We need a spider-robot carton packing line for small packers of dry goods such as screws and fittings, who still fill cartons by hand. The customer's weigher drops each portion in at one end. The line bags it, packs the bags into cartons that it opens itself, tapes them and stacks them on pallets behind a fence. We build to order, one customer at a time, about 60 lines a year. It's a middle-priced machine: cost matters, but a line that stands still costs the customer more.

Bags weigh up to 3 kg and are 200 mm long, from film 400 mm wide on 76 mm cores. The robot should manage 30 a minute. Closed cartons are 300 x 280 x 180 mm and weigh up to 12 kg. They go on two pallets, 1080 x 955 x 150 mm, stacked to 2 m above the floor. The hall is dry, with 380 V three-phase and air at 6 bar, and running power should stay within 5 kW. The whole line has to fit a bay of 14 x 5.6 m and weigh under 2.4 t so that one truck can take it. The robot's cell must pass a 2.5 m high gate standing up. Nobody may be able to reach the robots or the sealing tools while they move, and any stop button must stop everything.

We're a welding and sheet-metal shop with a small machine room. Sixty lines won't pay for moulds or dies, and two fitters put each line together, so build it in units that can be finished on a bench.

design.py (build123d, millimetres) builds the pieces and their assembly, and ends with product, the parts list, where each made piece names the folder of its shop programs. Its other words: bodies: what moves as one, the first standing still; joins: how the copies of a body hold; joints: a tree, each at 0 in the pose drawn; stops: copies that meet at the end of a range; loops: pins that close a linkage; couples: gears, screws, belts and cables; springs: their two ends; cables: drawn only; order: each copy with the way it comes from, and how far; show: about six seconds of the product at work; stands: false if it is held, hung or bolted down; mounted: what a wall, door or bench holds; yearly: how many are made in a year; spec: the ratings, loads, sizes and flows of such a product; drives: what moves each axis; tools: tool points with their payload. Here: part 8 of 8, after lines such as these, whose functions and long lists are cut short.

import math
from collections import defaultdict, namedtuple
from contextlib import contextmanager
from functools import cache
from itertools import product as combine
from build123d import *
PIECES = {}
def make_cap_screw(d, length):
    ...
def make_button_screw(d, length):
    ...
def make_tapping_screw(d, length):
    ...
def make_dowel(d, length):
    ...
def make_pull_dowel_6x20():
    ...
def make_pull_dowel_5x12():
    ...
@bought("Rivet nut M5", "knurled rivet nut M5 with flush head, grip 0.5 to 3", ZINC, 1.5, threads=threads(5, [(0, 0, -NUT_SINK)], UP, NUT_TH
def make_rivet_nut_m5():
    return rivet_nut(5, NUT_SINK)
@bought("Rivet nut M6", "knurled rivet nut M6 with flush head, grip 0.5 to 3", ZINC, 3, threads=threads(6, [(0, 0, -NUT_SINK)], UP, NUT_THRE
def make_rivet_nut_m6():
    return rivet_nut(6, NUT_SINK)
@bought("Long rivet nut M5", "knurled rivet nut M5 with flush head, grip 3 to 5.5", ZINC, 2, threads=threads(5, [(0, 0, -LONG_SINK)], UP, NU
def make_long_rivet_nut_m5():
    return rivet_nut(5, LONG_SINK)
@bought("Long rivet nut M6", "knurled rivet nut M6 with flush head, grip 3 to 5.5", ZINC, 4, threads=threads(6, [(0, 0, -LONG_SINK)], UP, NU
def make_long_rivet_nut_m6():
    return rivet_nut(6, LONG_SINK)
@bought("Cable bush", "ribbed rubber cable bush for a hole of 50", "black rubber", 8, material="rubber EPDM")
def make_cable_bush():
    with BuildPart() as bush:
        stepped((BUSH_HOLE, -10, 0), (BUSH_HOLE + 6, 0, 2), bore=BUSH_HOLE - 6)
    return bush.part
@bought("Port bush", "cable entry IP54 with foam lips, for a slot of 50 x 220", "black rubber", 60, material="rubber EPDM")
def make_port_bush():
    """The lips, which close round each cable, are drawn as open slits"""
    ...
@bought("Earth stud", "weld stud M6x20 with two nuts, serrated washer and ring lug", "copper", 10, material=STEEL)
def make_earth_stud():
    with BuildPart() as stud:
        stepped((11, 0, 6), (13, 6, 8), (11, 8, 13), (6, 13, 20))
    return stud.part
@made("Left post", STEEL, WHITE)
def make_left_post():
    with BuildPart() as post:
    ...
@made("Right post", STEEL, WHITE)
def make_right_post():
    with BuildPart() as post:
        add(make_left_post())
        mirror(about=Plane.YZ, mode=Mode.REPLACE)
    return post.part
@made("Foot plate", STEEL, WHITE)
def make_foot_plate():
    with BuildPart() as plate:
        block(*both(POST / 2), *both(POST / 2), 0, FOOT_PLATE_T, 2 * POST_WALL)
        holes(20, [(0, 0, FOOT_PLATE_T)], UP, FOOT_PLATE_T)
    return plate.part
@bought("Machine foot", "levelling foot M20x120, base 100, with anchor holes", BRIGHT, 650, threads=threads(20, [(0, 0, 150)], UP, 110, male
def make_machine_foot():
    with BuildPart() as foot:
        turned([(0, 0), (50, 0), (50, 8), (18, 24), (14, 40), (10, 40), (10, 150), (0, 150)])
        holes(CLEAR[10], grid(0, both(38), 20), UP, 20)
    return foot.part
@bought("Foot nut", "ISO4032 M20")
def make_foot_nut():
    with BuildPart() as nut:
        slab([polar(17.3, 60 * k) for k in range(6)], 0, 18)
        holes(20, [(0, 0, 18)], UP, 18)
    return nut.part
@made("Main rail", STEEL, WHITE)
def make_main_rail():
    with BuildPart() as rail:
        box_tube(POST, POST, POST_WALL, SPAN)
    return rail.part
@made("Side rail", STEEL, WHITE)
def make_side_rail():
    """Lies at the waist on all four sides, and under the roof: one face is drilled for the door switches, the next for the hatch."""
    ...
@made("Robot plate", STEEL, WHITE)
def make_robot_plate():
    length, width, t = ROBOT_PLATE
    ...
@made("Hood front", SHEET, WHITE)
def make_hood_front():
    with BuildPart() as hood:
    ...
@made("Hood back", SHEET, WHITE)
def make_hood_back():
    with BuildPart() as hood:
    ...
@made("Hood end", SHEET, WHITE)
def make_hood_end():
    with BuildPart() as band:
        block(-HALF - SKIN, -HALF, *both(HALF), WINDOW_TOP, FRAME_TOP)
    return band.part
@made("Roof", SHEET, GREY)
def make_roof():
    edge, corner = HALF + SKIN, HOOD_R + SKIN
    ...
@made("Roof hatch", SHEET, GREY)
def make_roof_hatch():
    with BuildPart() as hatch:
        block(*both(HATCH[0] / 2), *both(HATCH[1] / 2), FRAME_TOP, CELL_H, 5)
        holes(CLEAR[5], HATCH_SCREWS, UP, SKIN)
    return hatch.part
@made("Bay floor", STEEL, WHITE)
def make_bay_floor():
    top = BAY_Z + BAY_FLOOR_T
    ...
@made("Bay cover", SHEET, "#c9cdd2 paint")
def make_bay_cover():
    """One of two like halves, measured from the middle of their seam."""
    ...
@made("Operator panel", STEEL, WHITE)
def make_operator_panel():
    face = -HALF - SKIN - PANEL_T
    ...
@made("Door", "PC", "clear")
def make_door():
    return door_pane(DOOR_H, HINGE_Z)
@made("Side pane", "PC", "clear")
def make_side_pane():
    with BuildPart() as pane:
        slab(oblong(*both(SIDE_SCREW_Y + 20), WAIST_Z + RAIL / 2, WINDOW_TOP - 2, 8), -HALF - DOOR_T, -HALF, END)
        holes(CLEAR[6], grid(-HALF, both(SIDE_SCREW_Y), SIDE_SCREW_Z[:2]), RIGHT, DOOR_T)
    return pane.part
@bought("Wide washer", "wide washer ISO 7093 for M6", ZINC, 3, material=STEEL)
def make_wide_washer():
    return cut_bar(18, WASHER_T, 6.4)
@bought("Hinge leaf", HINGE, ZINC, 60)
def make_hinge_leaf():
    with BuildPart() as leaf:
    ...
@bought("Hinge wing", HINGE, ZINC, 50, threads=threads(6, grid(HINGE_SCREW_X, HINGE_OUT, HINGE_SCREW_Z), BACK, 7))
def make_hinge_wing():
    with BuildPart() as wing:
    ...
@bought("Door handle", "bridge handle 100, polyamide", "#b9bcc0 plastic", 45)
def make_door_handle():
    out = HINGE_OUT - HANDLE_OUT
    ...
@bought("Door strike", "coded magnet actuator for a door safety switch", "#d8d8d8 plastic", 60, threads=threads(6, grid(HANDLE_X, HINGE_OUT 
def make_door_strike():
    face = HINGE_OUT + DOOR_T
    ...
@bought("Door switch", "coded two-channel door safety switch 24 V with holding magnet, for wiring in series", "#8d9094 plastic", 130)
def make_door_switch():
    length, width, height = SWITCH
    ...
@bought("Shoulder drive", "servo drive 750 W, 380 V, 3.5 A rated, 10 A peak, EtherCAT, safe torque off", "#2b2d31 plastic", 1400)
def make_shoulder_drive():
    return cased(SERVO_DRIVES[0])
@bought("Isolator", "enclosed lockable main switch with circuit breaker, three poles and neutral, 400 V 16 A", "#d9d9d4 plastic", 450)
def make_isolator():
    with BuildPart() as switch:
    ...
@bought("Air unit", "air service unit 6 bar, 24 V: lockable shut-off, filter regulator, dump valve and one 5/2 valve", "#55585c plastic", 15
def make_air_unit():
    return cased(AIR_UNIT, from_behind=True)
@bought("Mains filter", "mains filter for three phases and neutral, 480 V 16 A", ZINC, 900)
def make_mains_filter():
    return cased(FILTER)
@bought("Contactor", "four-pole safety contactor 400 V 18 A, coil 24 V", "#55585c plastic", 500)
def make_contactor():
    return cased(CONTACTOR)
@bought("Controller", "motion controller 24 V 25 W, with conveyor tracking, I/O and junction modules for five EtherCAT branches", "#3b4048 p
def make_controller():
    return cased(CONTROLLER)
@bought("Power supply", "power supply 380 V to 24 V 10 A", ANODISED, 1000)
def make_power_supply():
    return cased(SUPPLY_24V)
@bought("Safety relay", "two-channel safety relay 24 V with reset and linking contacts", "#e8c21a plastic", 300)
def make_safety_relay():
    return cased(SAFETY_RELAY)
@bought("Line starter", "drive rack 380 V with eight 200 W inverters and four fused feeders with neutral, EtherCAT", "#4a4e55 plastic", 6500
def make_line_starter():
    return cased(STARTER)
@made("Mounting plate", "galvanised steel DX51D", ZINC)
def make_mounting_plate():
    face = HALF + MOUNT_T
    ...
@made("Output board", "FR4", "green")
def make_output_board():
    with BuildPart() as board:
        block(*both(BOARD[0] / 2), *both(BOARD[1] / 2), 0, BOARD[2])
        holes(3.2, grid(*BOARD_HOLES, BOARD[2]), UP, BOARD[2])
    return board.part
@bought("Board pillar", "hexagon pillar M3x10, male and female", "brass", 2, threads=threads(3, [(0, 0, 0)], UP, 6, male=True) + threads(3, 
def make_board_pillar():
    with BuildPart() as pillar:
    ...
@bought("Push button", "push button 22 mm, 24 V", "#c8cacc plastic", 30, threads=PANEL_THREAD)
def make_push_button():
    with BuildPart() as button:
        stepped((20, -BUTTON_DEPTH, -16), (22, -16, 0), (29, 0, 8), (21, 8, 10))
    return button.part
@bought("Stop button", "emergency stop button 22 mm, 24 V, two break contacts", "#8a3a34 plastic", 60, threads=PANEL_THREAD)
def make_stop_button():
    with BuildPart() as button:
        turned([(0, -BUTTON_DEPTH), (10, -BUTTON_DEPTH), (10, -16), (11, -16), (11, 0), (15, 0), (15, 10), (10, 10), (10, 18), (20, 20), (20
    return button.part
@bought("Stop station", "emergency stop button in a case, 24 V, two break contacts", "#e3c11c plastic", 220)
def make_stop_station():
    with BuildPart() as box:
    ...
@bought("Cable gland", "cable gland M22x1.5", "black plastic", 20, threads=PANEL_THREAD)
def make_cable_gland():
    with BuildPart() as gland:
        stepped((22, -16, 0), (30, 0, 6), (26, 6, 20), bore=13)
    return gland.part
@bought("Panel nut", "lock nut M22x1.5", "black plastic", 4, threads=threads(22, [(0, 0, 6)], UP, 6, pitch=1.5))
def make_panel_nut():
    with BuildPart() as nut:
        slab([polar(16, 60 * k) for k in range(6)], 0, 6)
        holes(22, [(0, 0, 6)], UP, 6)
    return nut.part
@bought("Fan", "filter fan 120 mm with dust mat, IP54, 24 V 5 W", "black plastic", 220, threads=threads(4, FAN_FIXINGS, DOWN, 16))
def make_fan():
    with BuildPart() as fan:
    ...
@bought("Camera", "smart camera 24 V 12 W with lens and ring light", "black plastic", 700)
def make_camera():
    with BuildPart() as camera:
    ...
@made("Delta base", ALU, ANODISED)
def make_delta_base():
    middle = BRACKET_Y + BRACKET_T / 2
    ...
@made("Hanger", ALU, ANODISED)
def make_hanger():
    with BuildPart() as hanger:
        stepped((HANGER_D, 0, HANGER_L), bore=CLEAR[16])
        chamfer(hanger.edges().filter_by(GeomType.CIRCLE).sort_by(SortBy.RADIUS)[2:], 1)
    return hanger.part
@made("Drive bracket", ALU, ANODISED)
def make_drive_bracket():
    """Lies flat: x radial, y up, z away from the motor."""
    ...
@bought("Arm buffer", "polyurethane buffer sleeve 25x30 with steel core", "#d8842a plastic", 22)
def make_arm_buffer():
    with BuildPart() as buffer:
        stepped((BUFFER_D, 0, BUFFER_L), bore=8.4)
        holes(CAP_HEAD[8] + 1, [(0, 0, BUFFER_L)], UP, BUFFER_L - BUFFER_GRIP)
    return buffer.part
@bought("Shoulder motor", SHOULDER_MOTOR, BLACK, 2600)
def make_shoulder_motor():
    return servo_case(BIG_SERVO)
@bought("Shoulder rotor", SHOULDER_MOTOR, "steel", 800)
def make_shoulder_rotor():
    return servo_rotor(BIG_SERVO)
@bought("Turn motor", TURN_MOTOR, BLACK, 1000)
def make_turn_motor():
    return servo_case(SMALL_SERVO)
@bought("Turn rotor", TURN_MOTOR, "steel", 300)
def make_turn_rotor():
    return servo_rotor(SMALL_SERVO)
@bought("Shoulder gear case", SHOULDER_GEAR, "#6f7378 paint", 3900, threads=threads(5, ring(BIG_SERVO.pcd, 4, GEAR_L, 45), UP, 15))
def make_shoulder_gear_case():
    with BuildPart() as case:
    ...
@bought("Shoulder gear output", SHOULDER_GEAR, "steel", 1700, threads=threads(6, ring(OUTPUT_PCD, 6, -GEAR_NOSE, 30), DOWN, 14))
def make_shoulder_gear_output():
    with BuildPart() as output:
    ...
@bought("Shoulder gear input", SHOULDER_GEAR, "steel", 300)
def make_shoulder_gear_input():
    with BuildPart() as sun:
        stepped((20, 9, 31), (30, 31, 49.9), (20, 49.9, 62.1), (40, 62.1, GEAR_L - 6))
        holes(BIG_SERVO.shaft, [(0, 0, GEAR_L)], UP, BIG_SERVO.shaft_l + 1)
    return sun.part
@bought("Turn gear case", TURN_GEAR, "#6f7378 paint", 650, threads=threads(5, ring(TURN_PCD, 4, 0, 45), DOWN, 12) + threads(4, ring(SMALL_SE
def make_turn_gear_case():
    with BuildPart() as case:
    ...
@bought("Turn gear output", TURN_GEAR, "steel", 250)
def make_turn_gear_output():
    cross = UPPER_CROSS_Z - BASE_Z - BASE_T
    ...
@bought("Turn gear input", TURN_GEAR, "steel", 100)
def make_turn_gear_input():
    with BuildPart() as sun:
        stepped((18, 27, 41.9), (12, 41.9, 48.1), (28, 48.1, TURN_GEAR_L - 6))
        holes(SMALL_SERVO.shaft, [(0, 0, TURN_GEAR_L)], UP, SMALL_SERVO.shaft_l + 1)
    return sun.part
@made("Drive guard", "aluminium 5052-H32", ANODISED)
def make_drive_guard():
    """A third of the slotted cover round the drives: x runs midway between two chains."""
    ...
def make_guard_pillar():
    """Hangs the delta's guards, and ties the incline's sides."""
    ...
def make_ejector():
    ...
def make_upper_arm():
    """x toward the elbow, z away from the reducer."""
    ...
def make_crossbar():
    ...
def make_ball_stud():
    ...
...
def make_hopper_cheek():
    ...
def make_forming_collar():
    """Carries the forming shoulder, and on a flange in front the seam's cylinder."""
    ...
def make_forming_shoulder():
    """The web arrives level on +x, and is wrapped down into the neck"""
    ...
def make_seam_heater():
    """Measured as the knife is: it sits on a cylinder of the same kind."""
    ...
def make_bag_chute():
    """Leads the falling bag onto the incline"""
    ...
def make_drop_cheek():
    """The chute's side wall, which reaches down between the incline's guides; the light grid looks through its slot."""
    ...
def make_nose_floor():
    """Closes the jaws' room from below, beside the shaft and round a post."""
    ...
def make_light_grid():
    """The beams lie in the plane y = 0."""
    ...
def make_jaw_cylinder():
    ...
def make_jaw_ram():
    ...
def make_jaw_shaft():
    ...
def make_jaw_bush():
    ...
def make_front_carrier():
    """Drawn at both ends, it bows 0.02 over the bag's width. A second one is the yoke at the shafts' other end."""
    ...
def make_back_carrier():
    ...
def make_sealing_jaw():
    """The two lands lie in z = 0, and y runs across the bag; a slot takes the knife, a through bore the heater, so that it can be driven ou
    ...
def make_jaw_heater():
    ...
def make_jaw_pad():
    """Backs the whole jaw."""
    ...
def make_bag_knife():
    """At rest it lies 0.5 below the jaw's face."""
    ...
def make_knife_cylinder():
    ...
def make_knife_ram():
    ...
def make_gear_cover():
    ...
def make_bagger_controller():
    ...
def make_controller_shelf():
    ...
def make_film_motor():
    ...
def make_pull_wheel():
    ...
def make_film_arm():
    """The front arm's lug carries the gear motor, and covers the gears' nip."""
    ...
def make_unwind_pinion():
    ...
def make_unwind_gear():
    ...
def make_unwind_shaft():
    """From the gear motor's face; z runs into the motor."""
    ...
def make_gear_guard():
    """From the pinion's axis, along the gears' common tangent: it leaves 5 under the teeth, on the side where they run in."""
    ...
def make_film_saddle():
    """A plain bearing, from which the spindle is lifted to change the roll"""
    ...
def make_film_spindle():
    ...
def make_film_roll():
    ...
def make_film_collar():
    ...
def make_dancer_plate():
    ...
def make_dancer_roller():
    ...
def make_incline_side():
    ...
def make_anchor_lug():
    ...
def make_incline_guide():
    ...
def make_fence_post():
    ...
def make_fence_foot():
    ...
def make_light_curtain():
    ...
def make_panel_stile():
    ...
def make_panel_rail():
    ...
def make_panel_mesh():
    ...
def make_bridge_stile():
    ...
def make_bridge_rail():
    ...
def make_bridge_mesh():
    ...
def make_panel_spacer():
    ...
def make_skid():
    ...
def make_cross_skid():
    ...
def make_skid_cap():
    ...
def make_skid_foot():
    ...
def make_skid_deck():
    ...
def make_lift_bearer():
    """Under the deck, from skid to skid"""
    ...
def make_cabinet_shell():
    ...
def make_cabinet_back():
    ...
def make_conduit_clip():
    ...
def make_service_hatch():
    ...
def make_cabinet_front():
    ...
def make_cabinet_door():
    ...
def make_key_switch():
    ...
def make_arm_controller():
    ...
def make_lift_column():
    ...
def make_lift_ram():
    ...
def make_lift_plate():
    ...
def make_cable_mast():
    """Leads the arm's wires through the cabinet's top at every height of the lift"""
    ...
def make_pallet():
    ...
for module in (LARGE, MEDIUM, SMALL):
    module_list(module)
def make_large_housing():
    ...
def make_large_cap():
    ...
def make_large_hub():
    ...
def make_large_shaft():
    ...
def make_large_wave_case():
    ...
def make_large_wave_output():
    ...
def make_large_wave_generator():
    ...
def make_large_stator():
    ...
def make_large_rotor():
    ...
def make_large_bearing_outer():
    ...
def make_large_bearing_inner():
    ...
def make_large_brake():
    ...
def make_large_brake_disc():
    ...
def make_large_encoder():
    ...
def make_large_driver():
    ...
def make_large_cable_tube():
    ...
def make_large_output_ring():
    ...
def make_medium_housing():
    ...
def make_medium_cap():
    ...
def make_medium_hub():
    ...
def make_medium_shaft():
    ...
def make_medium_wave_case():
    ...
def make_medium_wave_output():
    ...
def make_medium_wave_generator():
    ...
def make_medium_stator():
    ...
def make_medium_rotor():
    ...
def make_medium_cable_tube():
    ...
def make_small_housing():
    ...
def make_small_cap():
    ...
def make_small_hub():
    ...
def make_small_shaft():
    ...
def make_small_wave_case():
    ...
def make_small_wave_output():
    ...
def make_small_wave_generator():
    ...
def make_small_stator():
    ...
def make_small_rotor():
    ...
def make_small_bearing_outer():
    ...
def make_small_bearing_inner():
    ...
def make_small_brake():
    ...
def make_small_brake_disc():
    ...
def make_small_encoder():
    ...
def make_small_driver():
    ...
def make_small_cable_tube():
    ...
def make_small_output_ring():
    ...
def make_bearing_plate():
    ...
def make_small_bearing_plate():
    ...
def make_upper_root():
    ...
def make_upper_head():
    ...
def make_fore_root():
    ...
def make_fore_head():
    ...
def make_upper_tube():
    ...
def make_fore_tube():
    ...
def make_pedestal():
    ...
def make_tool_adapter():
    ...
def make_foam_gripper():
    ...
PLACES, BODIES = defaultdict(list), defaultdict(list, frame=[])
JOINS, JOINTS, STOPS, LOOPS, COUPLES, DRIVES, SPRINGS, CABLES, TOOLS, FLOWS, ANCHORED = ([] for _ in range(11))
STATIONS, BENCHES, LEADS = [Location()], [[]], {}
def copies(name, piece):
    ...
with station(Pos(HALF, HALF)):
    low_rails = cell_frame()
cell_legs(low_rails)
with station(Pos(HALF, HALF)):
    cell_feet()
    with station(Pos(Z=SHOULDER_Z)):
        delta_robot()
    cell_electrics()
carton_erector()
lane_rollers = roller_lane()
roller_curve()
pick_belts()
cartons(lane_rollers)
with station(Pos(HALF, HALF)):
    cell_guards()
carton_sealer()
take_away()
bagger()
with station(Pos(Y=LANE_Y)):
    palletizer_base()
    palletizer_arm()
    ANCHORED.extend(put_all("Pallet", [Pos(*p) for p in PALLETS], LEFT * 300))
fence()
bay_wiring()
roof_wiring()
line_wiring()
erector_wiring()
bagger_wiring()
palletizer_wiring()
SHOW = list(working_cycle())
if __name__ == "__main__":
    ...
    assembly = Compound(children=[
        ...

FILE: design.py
        *copies("Guard pillar", make_guard_pillar()),  # Guard pillar
        *copies("Ejector", make_ejector()),  # Ejector
        *copies("Upper arm", make_upper_arm()),  # Upper arm
        *copies("Crossbar", make_crossbar()),  # Crossbar
        *copies("Ball stud", make_ball_stud()),  # Ball stud
        *copies("Socket", make_socket()),  # Socket
        *copies("Socket cup", make_socket_cup()),  # Socket cup
        *copies("Forearm tube", make_forearm_tube()),  # Forearm tube
        *copies("Spring anchor", make_spring_anchor()),  # Spring anchor
        *copies("Rod spring", make_rod_spring()),  # Rod spring
        *copies("Platform", make_platform()),  # Platform
        *copies("Spindle bearing inner", make_spindle_bearing_inner()),  # Spindle bearing inner
        *copies("Spindle bearing outer", make_spindle_bearing_outer()),  # Spindle bearing outer
        *copies("Inner spacer", make_inner_spacer()),  # Inner spacer
        *copies("Bearing retainer", make_bearing_retainer()),  # Bearing retainer
        *copies("Spindle", make_spindle()),  # Spindle
        *copies("Air swivel", make_air_swivel()),  # Air swivel
        *copies("Spindle nut", make_spindle_nut()),  # Spindle nut
        *copies("Joint yoke", make_joint_yoke()),  # Joint yoke
        *copies("Joint cross", make_joint_cross()),  # Joint cross
        *copies("Shaft head", make_shaft_head()),  # Shaft head
        *copies("Shaft guide", make_shaft_guide()),  # Shaft guide
        *copies("Slide rod", make_slide_rod()),  # Slide rod
        *copies("Slide bush", make_slide_bush()),  # Slide bush
        *copies("Shaft buffer", make_shaft_buffer()),  # Shaft buffer
        *copies("Gripper plate", make_gripper_plate()),  # Gripper plate
        *copies("Suction cup", make_suction_cup()),  # Suction cup
        *copies("Cup nut", make_cup_nut()),  # Cup nut
        *copies("Vacuum manifold", make_vacuum_manifold()),  # Vacuum manifold
        *copies("Belt slider", make_belt_slider()),  # Belt slider
        *copies("Wide drum stator", make_wide_drum_stator()),  # Wide drum stator
        *copies("Wide drum shell", make_wide_drum_shell()),  # Wide drum shell
        *copies("Wide idler axle", make_wide_idler_axle()),  # Wide idler axle
        *copies("Wide idler shell", make_wide_idler_shell()),  # Wide idler shell
        *copies("Narrow drum stator", make_narrow_drum_stator()),  # Narrow drum stator
        *copies("Narrow drum shell", make_narrow_drum_shell()),  # Narrow drum shell
        *copies("Narrow idler axle", make_narrow_idler_axle()),  # Narrow idler axle
        *copies("Narrow idler shell", make_narrow_idler_shell()),  # Narrow idler shell
        *copies("Side drum", make_side_drum()),  # Side drum
        *copies("Drum shaft", make_drum_shaft()),  # Drum shaft
        *copies("Drum bush", make_drum_bush()),  # Drum bush
        *copies("Motor bracket", make_motor_bracket()),  # Motor bracket
        *copies("Side motor", make_side_motor()),  # Side motor
        *copies("Side motor hub", make_side_motor_hub()),  # Side motor hub
        *copies("Belt tug", make_belt_tug()),  # Belt tug
        *copies("Side idler axle", make_side_idler_axle()),  # Side idler axle
        *copies("Side idler shell", make_side_idler_shell()),  # Side idler shell
        *copies("Lead grommet", make_lead_grommet()),  # Lead grommet
        *copies("Pick bed", make_pick_bed()),  # Pick bed
        *copies("Pick belt", make_pick_belt()),  # Pick belt
        *copies("Feed bed", make_feed_bed()),  # Feed bed
        *copies("Feed belt", make_feed_belt()),  # Feed belt
        *copies("Incline bed", make_incline_bed()),  # Incline bed
        *copies("Incline belt", make_incline_belt()),  # Incline belt
        *copies("Sealer bed", make_sealer_bed()),  # Sealer bed
        *copies("Sealer belt", make_sealer_belt()),  # Sealer belt
        *copies("Erector bed", make_erector_bed()),  # Erector bed
        *copies("Erector belt", make_erector_belt()),  # Erector belt
        *copies("Belt leg", make_belt_leg()),  # Belt leg
        *copies("Short belt leg", make_short_belt_leg()),  # Short belt leg
        *copies("Lane leg", make_lane_leg()),  # Lane leg
        *copies("Short lane leg", make_short_lane_leg()),  # Short lane leg
        *copies("Belt tie", make_belt_tie()),  # Belt tie
        *copies("Lane tie", make_lane_tie()),  # Lane tie
        *copies("Cable tray", make_cable_tray()),  # Cable tray
        *copies("Infeed brace", make_infeed_brace()),  # Infeed brace
        *copies("Outfeed brace", make_outfeed_brace()),  # Outfeed brace
        *copies("Lane brace", make_lane_brace()),  # Lane brace
        *copies("Tube foot", make_tube_foot()),  # Tube foot
        *copies("Infeed channel", make_infeed_channel()),  # Infeed channel
        *copies("Outfeed channel", make_outfeed_channel()),  # Outfeed channel
        *copies("Lane channel", make_lane_channel()),  # Lane channel
        *copies("Infeed guide", make_infeed_guide()),  # Infeed guide
        *copies("Outfeed guide", make_outfeed_guide()),  # Outfeed guide
        *copies("Lane guide", make_lane_guide()),  # Lane guide
        *copies("Guide rod", make_guide_rod()),  # Guide rod
        *copies("Guide post", make_guide_post()),  # Guide post
        *copies("Carton stop", make_carton_stop()),  # Carton stop
        *copies("Photo eye", make_photo_eye()),  # Photo eye
        *copies("Star knob", make_star_knob()),  # Star knob
        *copies("Lane roller", make_lane_roller()),  # Lane roller
        *copies("Curve roller", make_curve_roller()),  # Curve roller
        *copies("Roller belt", make_roller_belt()),  # Roller belt
        *copies("Curve belt", make_curve_belt()),  # Curve belt
        *copies("Drive roller axle", make_drive_roller_axle()),  # Drive roller axle
        *copies("Drive roller", make_drive_roller()),  # Drive roller
        *copies("Motor roller axle", make_motor_roller_axle()),  # Motor roller axle
        *copies("Motor roller", make_motor_roller()),  # Motor roller
        *copies("Lane chain", make_lane_chain()),  # Lane chain
        *copies("Chain guard", make_chain_guard()),  # Chain guard
        *copies("Chain cheek", make_chain_cheek()),  # Chain cheek
        *copies("Chain shield", make_chain_shield()),  # Chain shield
        *copies("Lane motor", make_lane_motor()),  # Lane motor
        *copies("Lane motor shaft", make_lane_motor_shaft()),  # Lane motor shaft
        *copies("Inner curve side", make_inner_curve_side()),  # Inner curve side
        *copies("Outer curve side", make_outer_curve_side()),  # Outer curve side
        *copies("Inner curve guide", make_inner_curve_guide()),  # Inner curve guide
        *copies("Outer curve guide", make_outer_curve_guide()),  # Outer curve guide
        *copies("Curve stay", make_curve_stay()),  # Curve stay
        *copies("Curve box", make_curve_box()),  # Curve box
        *copies("Carton", make_carton()),  # Carton
        *copies("Sealer side", make_sealer_side()),  # Sealer side
        *copies("Sealer tie", make_sealer_tie()),  # Sealer tie
        *copies("Sealer roller", make_sealer_roller()),  # Sealer roller
        *copies("Width rod", make_width_rod()),  # Width rod
        *copies("Slide block", make_slide_block()),  # Slide block
        *copies("Slide post", make_slide_post()),  # Slide post
        *copies("Sealer column", make_sealer_column()),  # Sealer column
        *copies("Portal plate", make_portal_plate()),  # Portal plate
        *copies("Column plug", make_column_plug()),  # Column plug
        *copies("Rod shelf", make_rod_shelf()),  # Rod shelf
        *copies("Head rod", make_head_rod()),  # Head rod
        *copies("Head screw", make_head_screw()),  # Head screw
        *copies("Head nut", make_head_nut()),  # Head nut
        *copies("Head bush", make_head_bush()),  # Head bush
        *copies("Guide sleeve", make_guide_sleeve()),  # Guide sleeve
        *copies("Handwheel", make_handwheel()),  # Handwheel
        *copies("Friction washer", make_friction_washer()),  # Friction washer
        *copies("Crosshead", make_crosshead()),  # Crosshead
        *copies("Head cheek", make_head_cheek()),  # Head cheek
        *copies("Arm top", make_arm_top()),  # Arm top
        *copies("Flap ski", make_flap_ski()),  # Flap ski
        *copies("Ski post", make_ski_post()),  # Ski post
        *copies("Head shoe", make_head_shoe()),  # Head shoe
        *copies("Fold rod", make_fold_rod()),  # Fold rod
        *copies("Top tape head", make_top_tape_head()),  # Top tape head

        *copies("Bottom tape head", make_bottom_tape_head()),  # Bottom tape head
        *copies("Tape roll", make_tape_roll()),  # Tape roll
        *copies("Rotary case", make_rotary_case()),  # Rotary case
        *copies("Rotary table", make_rotary_table()),  # Rotary table
        *copies("Kicker", make_kicker()),  # Kicker
        *copies("Pick post", make_pick_post()),  # Pick post
        *copies("Outrigger leg", make_outrigger_leg()),  # Outrigger leg
        *copies("Outrigger stub", make_outrigger_stub()),  # Outrigger stub
        *copies("Post plug", make_post_plug()),  # Post plug
        *copies("Erector cross rail", make_erector_cross_rail()),  # Erector cross rail
        *copies("Pusher rail", make_pusher_rail()),  # Pusher rail
        *copies("Outrigger", make_outrigger()),  # Outrigger
        *copies("Belt foot", make_belt_foot()),  # Belt foot
        *copies("Erector deck", make_erector_deck()),  # Erector deck
        *copies("Bottom ski", make_bottom_ski()),  # Bottom ski
        *copies("Ski web", make_ski_web()),  # Ski web
        *copies("Flap plough", make_flap_plough()),  # Flap plough
        *copies("Erector apron", make_erector_apron()),  # Erector apron
        *copies("Erector side guard", make_erector_side_guard()),  # Erector side guard
        *copies("Guard hatch", make_guard_hatch()),  # Guard hatch
        *copies("Erector rear guard", make_erector_rear_guard()),  # Erector rear guard
        *copies("Erector switch", make_erector_switch()),  # Erector switch
        *copies("Valve block", make_valve_block()),  # Valve block
        *copies("Pusher cylinder", make_pusher_cylinder()),  # Pusher cylinder
        *copies("Pusher ram", make_pusher_ram()),  # Pusher ram
        *copies("Pusher plate", make_pusher_plate()),  # Pusher plate
        *copies("Flap tongue", make_flap_tongue()),  # Flap tongue
        *copies("Top rail", make_top_rail()),  # Top rail
        *copies("Rail plug", make_rail_plug()),  # Rail plug
        *copies("Top bar", make_top_bar()),  # Top bar
        *copies("Top hanger", make_top_hanger()),  # Top hanger
        *copies("Hold down plate", make_hold_down_plate()),  # Hold down plate
        *copies("Hold down shoe", make_hold_down_shoe()),  # Hold down shoe
        *copies("Magazine beam", make_magazine_beam()),  # Magazine beam
        *copies("Magazine end", make_magazine_end()),  # Magazine end
        *copies("Magazine gate", make_magazine_gate()),  # Magazine gate
        *copies("Rear gate", make_rear_gate()),  # Rear gate
        *copies("Stack follower", make_stack_follower()),  # Stack follower
        *copies("Follower saddle", make_follower_saddle()),  # Follower saddle
        *copies("Magazine rod", make_magazine_rod()),  # Magazine rod
        *copies("Pick rail", make_pick_rail()),  # Pick rail
        *copies("Rail block", make_rail_block()),  # Rail block
        *copies("Pick base", make_pick_base()),  # Pick base
        *copies("Pick upright", make_pick_upright()),  # Pick upright
        *copies("Pick beam", make_pick_beam()),  # Pick beam
        *copies("Pick plate", make_pick_plate()),  # Pick plate
        *copies("Cup bar", make_cup_bar()),  # Cup bar
        *copies("Pick arm", make_pick_arm()),  # Pick arm
        *copies("Bagger post", make_bagger_post()),  # Bagger post
        *copies("Film post", make_film_post()),  # Film post
        *copies("Bagger door", make_bagger_door()),  # Bagger door
        *copies("Bagger long rail", make_bagger_long_rail()),  # Bagger long rail
        *copies("Bagger cross rail", make_bagger_cross_rail()),  # Bagger cross rail
        *copies("Bagger skirt", make_bagger_skirt()),  # Bagger skirt
        *copies("Bagger back", make_bagger_back()),  # Bagger back
        *copies("Bagger deck", make_bagger_deck()),  # Bagger deck
        *copies("Bagger roof", make_bagger_roof()),  # Bagger roof
        *copies("Tube lid", make_tube_lid()),  # Tube lid
        *copies("Bagger nose", make_bagger_nose()),  # Bagger nose
        *copies("Nose pane", make_nose_pane()),  # Nose pane
        *copies("Bagger wall", make_bagger_wall()),  # Bagger wall
        *copies("Fill tube", make_fill_tube()),  # Fill tube
        *copies("Hopper trough", make_hopper_trough()),  # Hopper trough
        *copies("Hopper cheek", make_hopper_cheek()),  # Hopper cheek
        *copies("Forming collar", make_forming_collar()),  # Forming collar
        *copies("Forming shoulder", make_forming_shoulder()),  # Forming shoulder
        *copies("Seam heater", make_seam_heater()),  # Seam heater
        *copies("Bag chute", make_bag_chute()),  # Bag chute
        *copies("Drop cheek", make_drop_cheek()),  # Drop cheek
        *copies("Nose floor", make_nose_floor()),  # Nose floor
        *copies("Light grid", make_light_grid()),  # Light grid
        *copies("Jaw cylinder", make_jaw_cylinder()),  # Jaw cylinder
        *copies("Jaw ram", make_jaw_ram()),  # Jaw ram
        *copies("Jaw shaft", make_jaw_shaft()),  # Jaw shaft
        *copies("Jaw bush", make_jaw_bush()),  # Jaw bush
        *copies("Front carrier", make_front_carrier()),  # Front carrier
        *copies("Back carrier", make_back_carrier()),  # Back carrier
        *copies("Sealing jaw", make_sealing_jaw()),  # Sealing jaw
        *copies("Jaw heater", make_jaw_heater()),  # Jaw heater
        *copies("Jaw pad", make_jaw_pad()),  # Jaw pad
        *copies("Bag knife", make_bag_knife()),  # Bag knife
        *copies("Knife cylinder", make_knife_cylinder()),  # Knife cylinder
        *copies("Knife ram", make_knife_ram()),  # Knife ram
        *copies("Gear cover", make_gear_cover()),  # Gear cover
        *copies("Bagger controller", make_bagger_controller()),  # Bagger controller
        *copies("Controller shelf", make_controller_shelf()),  # Controller shelf
        *copies("Film motor", make_film_motor()),  # Film motor
        *copies("Pull wheel", make_pull_wheel()),  # Pull wheel
        *copies("Film arm", make_film_arm()),  # Film arm
        *copies("Unwind pinion", make_unwind_pinion()),  # Unwind pinion
        *copies("Unwind gear", make_unwind_gear()),  # Unwind gear
        *copies("Unwind shaft", make_unwind_shaft()),  # Unwind shaft
        *copies("Gear guard", make_gear_guard()),  # Gear guard
        *copies("Film saddle", make_film_saddle()),  # Film saddle
        *copies("Film spindle", make_film_spindle()),  # Film spindle
        *copies("Film roll", make_film_roll()),  # Film roll
        *copies("Film collar", make_film_collar()),  # Film collar
        *copies("Dancer plate", make_dancer_plate()),  # Dancer plate
        *copies("Dancer roller", make_dancer_roller()),  # Dancer roller
        *copies("Incline side", make_incline_side()),  # Incline side
        *copies("Anchor lug", make_anchor_lug()),  # Anchor lug
        *copies("Incline guide", make_incline_guide()),  # Incline guide
        *copies("Fence post", make_fence_post()),  # Fence post
        *copies("Fence foot", make_fence_foot()),  # Fence foot
        *copies("Light curtain", make_light_curtain()),  # Light curtain
        *copies("Panel stile", make_panel_stile()),  # Panel stile
        *copies("Panel rail", make_panel_rail()),  # Panel rail
        *copies("Panel mesh", make_panel_mesh()),  # Panel mesh
        *copies("Bridge stile", make_bridge_stile()),  # Bridge stile
        *copies("Bridge rail", make_bridge_rail()),  # Bridge rail
        *copies("Bridge mesh", make_bridge_mesh()),  # Bridge mesh
        *copies("Panel spacer", make_panel_spacer()),  # Panel spacer
        *copies("Skid", make_skid()),  # Skid
        *copies("Cross skid", make_cross_skid()),  # Cross skid
        *copies("Skid cap", make_skid_cap()),  # Skid cap
        *copies("Skid foot", make_skid_foot()),  # Skid foot
        *copies("Skid deck", make_skid_deck()),  # Skid deck
        *copies("Lift bearer", make_lift_bearer()),  # Lift bearer
        *copies("Cabinet shell", make_cabinet_shell()),  # Cabinet shell
        *copies("Cabinet back", make_cabinet_back()),  # Cabinet back
        *copies("Conduit clip", make_conduit_clip()),  # Conduit clip
        *copies("Service hatch", make_service_hatch()),  # Service hatch
        *copies("Cabinet front", make_cabinet_front()),  # Cabinet front
        *copies("Cabinet door", make_cabinet_door()),  # Cabinet door
        *copies("Key switch", make_key_switch()),  # Key switch
        *copies("Arm controller", make_arm_controller()),  # Arm controller
        *copies("Lift column", make_lift_column()),  # Lift column
        *copies("Lift ram", make_lift_ram()),  # Lift ram
        *copies("Lift plate", make_lift_plate()),  # Lift plate
        *copies("Cable mast", make_cable_mast()),  # Cable mast
        *copies("Pallet", make_pallet()),  # Pallet
        *copies("Large housing", make_large_housing()),  # Large housing
        *copies("Large cap", make_large_cap()),  # Large cap
        *copies("Large hub", make_large_hub()),  # Large hub
        *copies("Large shaft", make_large_shaft()),  # Large shaft
        *copies("Large wave case", make_large_wave_case()),  # Large wave case
        *copies("Large wave output", make_large_wave_output()),  # Large wave output
        *copies("Large wave generator", make_large_wave_generator()),  # Large wave generator
        *copies("Large stator", make_large_stator()),  # Large stator
        *copies("Large rotor", make_large_rotor()),  # Large rotor
        *copies("Large brake", make_large_brake()),  # Large brake
        *copies("Large brake disc", make_large_brake_disc()),  # Large brake disc
        *copies("Large driver", make_large_driver()),  # Large driver
        *copies("Large cable tube", make_large_cable_tube()),  # Large cable tube
        *copies("Large bearing outer", make_large_bearing_outer()),  # Large bearing outer
        *copies("Large bearing inner", make_large_bearing_inner()),  # Large bearing inner
        *copies("Large encoder", make_large_encoder()),  # Large encoder
        *copies("Large output ring", make_large_output_ring()),  # Large output ring
        *copies("Medium housing", make_medium_housing()),  # Medium housing
        *copies("Medium cap", make_medium_cap()),  # Medium cap
        *copies("Medium hub", make_medium_hub()),  # Medium hub
        *copies("Medium shaft", make_medium_shaft()),  # Medium shaft
        *copies("Medium wave case", make_medium_wave_case()),  # Medium wave case
        *copies("Medium wave output", make_medium_wave_output()),  # Medium wave output
        *copies("Medium wave generator", make_medium_wave_generator()),  # Medium wave generator
        *copies("Medium stator", make_medium_stator()),  # Medium stator
        *copies("Medium rotor", make_medium_rotor()),  # Medium rotor
        *copies("Medium cable tube", make_medium_cable_tube()),  # Medium cable tube
        *copies("Small housing", make_small_housing()),  # Small housing
        *copies("Small cap", make_small_cap()),  # Small cap
        *copies("Small hub", make_small_hub()),  # Small hub
        *copies("Small shaft", make_small_shaft()),  # Small shaft
        *copies("Small wave case", make_small_wave_case()),  # Small wave case
        *copies("Small wave output", make_small_wave_output()),  # Small wave output
        *copies("Small wave generator", make_small_wave_generator()),  # Small wave generator
        *copies("Small stator", make_small_stator()),  # Small stator
        *copies("Small rotor", make_small_rotor()),  # Small rotor
        *copies("Small brake", make_small_brake()),  # Small brake
        *copies("Small brake disc", make_small_brake_disc()),  # Small brake disc
        *copies("Small driver", make_small_driver()),  # Small driver
        *copies("Small cable tube", make_small_cable_tube()),  # Small cable tube
        *copies("Small bearing outer", make_small_bearing_outer()),  # Small bearing outer
        *copies("Small bearing inner", make_small_bearing_inner()),  # Small bearing inner
        *copies("Small encoder", make_small_encoder()),  # Small encoder
        *copies("Small output ring", make_small_output_ring()),  # Small output ring
        *copies("Bearing plate", make_bearing_plate()),  # Bearing plate
        *copies("Small bearing plate", make_small_bearing_plate()),  # Small bearing plate
        *copies("Upper root", make_upper_root()),  # Upper root
        *copies("Upper head", make_upper_head()),  # Upper head
        *copies("Fore root", make_fore_root()),  # Fore root
        *copies("Fore head", make_fore_head()),  # Fore head
        *copies("Upper tube", make_upper_tube()),  # Upper tube
        *copies("Fore tube", make_fore_tube()),  # Fore tube
        *copies("Pedestal", make_pedestal()),  # Pedestal
        *copies("Tool adapter", make_tool_adapter()),  # Tool adapter
        *copies("Foam gripper", make_foam_gripper()),  # Foam gripper
        *copies("Pull dowel 6x20", make_pull_dowel_6x20()),  # Pull dowel 6x20
        *copies("Pull dowel 5x12", make_pull_dowel_5x12()),  # Pull dowel 5x12
        *copies("Cap screw M8x35", make_cap_screw(8, 35)),  # Cap screw M8x35
        *copies("Cap screw M5x20", make_cap_screw(5, 20)),  # Cap screw M5x20
        *copies("Cap screw M4x16", make_cap_screw(4, 16)),  # Cap screw M4x16
        *copies("Cap screw M5x30", make_cap_screw(5, 30)),  # Cap screw M5x30
        *copies("Button screw M5x16", make_button_screw(5, 16)),  # Button screw M5x16
        *copies("Cap screw M16x150", make_cap_screw(16, 150)),  # Cap screw M16x150
        *copies("Dowel 5x28", make_dowel(5, 28)),  # Dowel 5x28
        *copies("Button screw M6x12", make_button_screw(6, 12)),  # Button screw M6x12
        *copies("Button screw M6x20", make_button_screw(6, 20)),  # Button screw M6x20
        *copies("Cap screw M3x8", make_cap_screw(3, 8)),  # Cap screw M3x8
        *copies("Tapping screw 4.2x16", make_tapping_screw(4.2, 16)),  # Tapping screw 4.2x16
        *copies("Button screw M8x16", make_button_screw(8, 16)),  # Button screw M8x16
        *copies("Button screw M6x16", make_button_screw(6, 16)),  # Button screw M6x16
        *copies("Cap screw M6x25", make_cap_screw(6, 25)),  # Cap screw M6x25
        *copies("Cap screw M10x25", make_cap_screw(10, 25)),  # Cap screw M10x25
        *copies("Cap screw M8x20", make_cap_screw(8, 20)),  # Cap screw M8x20
        *copies("Cap screw M4x40", make_cap_screw(4, 40)),  # Cap screw M4x40
        *copies("Cap screw M3x30", make_cap_screw(3, 30)),  # Cap screw M3x30
        *copies("Button screw M4x16", make_button_screw(4, 16)),  # Button screw M4x16
        *copies("Cap screw M6x40", make_cap_screw(6, 40)),  # Cap screw M6x40
        *copies("Cap screw M4x80", make_cap_screw(4, 80)),  # Cap screw M4x80
    ])

product = {
    "name": "Spider manipulator carton packing line",
    "yearly": 60,

    "pieces": PIECES,
    "bodies": dict(BODIES),
    "joins": JOINS,
    "joints": JOINTS,
    "stops": STOPS,
    "loops": LOOPS,
    "couples": COUPLES,
    "springs": SPRINGS,
    "drives": DRIVES,
    "tools": TOOLS,
    # 380/220 V 16 A, three phases, neutral and earth: roof gland > main switch on the hood > filter > contactor > four servo drives (10 A peak each; the turn motor's is set to 6 A) and line starter.
    #   Each drive has a motor cable (4 x 1.5, with the brake's pair) and an encoder cable. The starter feeds three drum motors and five gear motors (0.5 A each),
    #   the curve's 24 V box with its motor roller, the erector's two gear motors (each through a protection switch of its own, set to 0.25 A) and, with neutral, the bagger's box
    #   (inverters for two film motors and the unwind motor; three 220 V heaters, one on each phase).
    # 24 V 10 A, from the power supply ahead of the contactor: controller (1.1 A) with buttons, camera (0.5 A), the kicker's valve, the erector's valve block, fan (0.2 A), safety relay.
    #   The output board switches three brakes (0.5 A each) and the ejector's two valves (0.1 A each). The bagger's box has its own 24 V for its valves, start button, print-mark eye, dancer eye and light grid.
    # EtherCAT runs point to point: the controller has a branch of its own each for the chain of four drives, the starter, the valve block,
    #   the bagger's box and the arm controller, which so learns of a carton at the stop, and has the infeed held.
    # One stop circuit, in two channels: the buttons on the cell, the sealer and the erector, the cell's four door switches, and the linking contacts of the bagger's box (its button and door)
    #   and of the arm controller (two buttons, light curtain). Any of them opens the safety relay, which drops the contactor, the drives' torque-off inputs, the output board's supply,
    #   the air unit's dump valve and the arm controller's enable.
    #   The bagger's light grid acts on that box's own relay: jaws and knife get air to close only while it is clear, and a break while they are shut opens them.
    # The palletizer has its own 380 V feed: deck gland > main switch on the cabinet > arm controller.
    # 48 V 60 A, 120 A for 3 s, from that controller: lift motor with brake and encoder, and two wires and EtherCAT through the joints' cable tubes from driver to driver and on to the gripper's pump.
    #   J1 to J3 at their rating draw 105 A for the second of a swing. The wires are 10 mm2 to J4, whose outlet has a 16 A fuse, then 1.5 mm2.
    #   Each driver feeds its brake, reads the encoders of motor and output, and feeds its motor by three wires: 6 mm2 for 35 A (55 at peak) in the large joints, 2.5 mm2 for 18 A (30) and 0.75 mm2 for 6 A (12).
    # Earth: a stud each on the mounting plate, the cell, the bay's cover, the erector, the bagger, and the palletizer's deck and cabinet; a screw on each jaw, a wire to the seam heater; conveyors through their motor cables.
    # Air at 6 bar, from the air unit: ejector > swivel > hollow spindle > four cups; kicker; the erector's valves > pick slide, pick arm, pusher and four cups; the bagger's valves > three jaw cylinders, knife and seam shoe.
    "cables": CABLES,
    "order": BENCHES[0],
    "stands": False,
    "mounted": ANCHORED,
    "show": SHOW,
    "spec": {"grams": 1950000, "volts": 380, "watts": 5000, "hot": {"Jaw heater-1": 160, "Jaw heater-2": 160, "Seam heater-1": 160}, "flows": FLOWS},
}
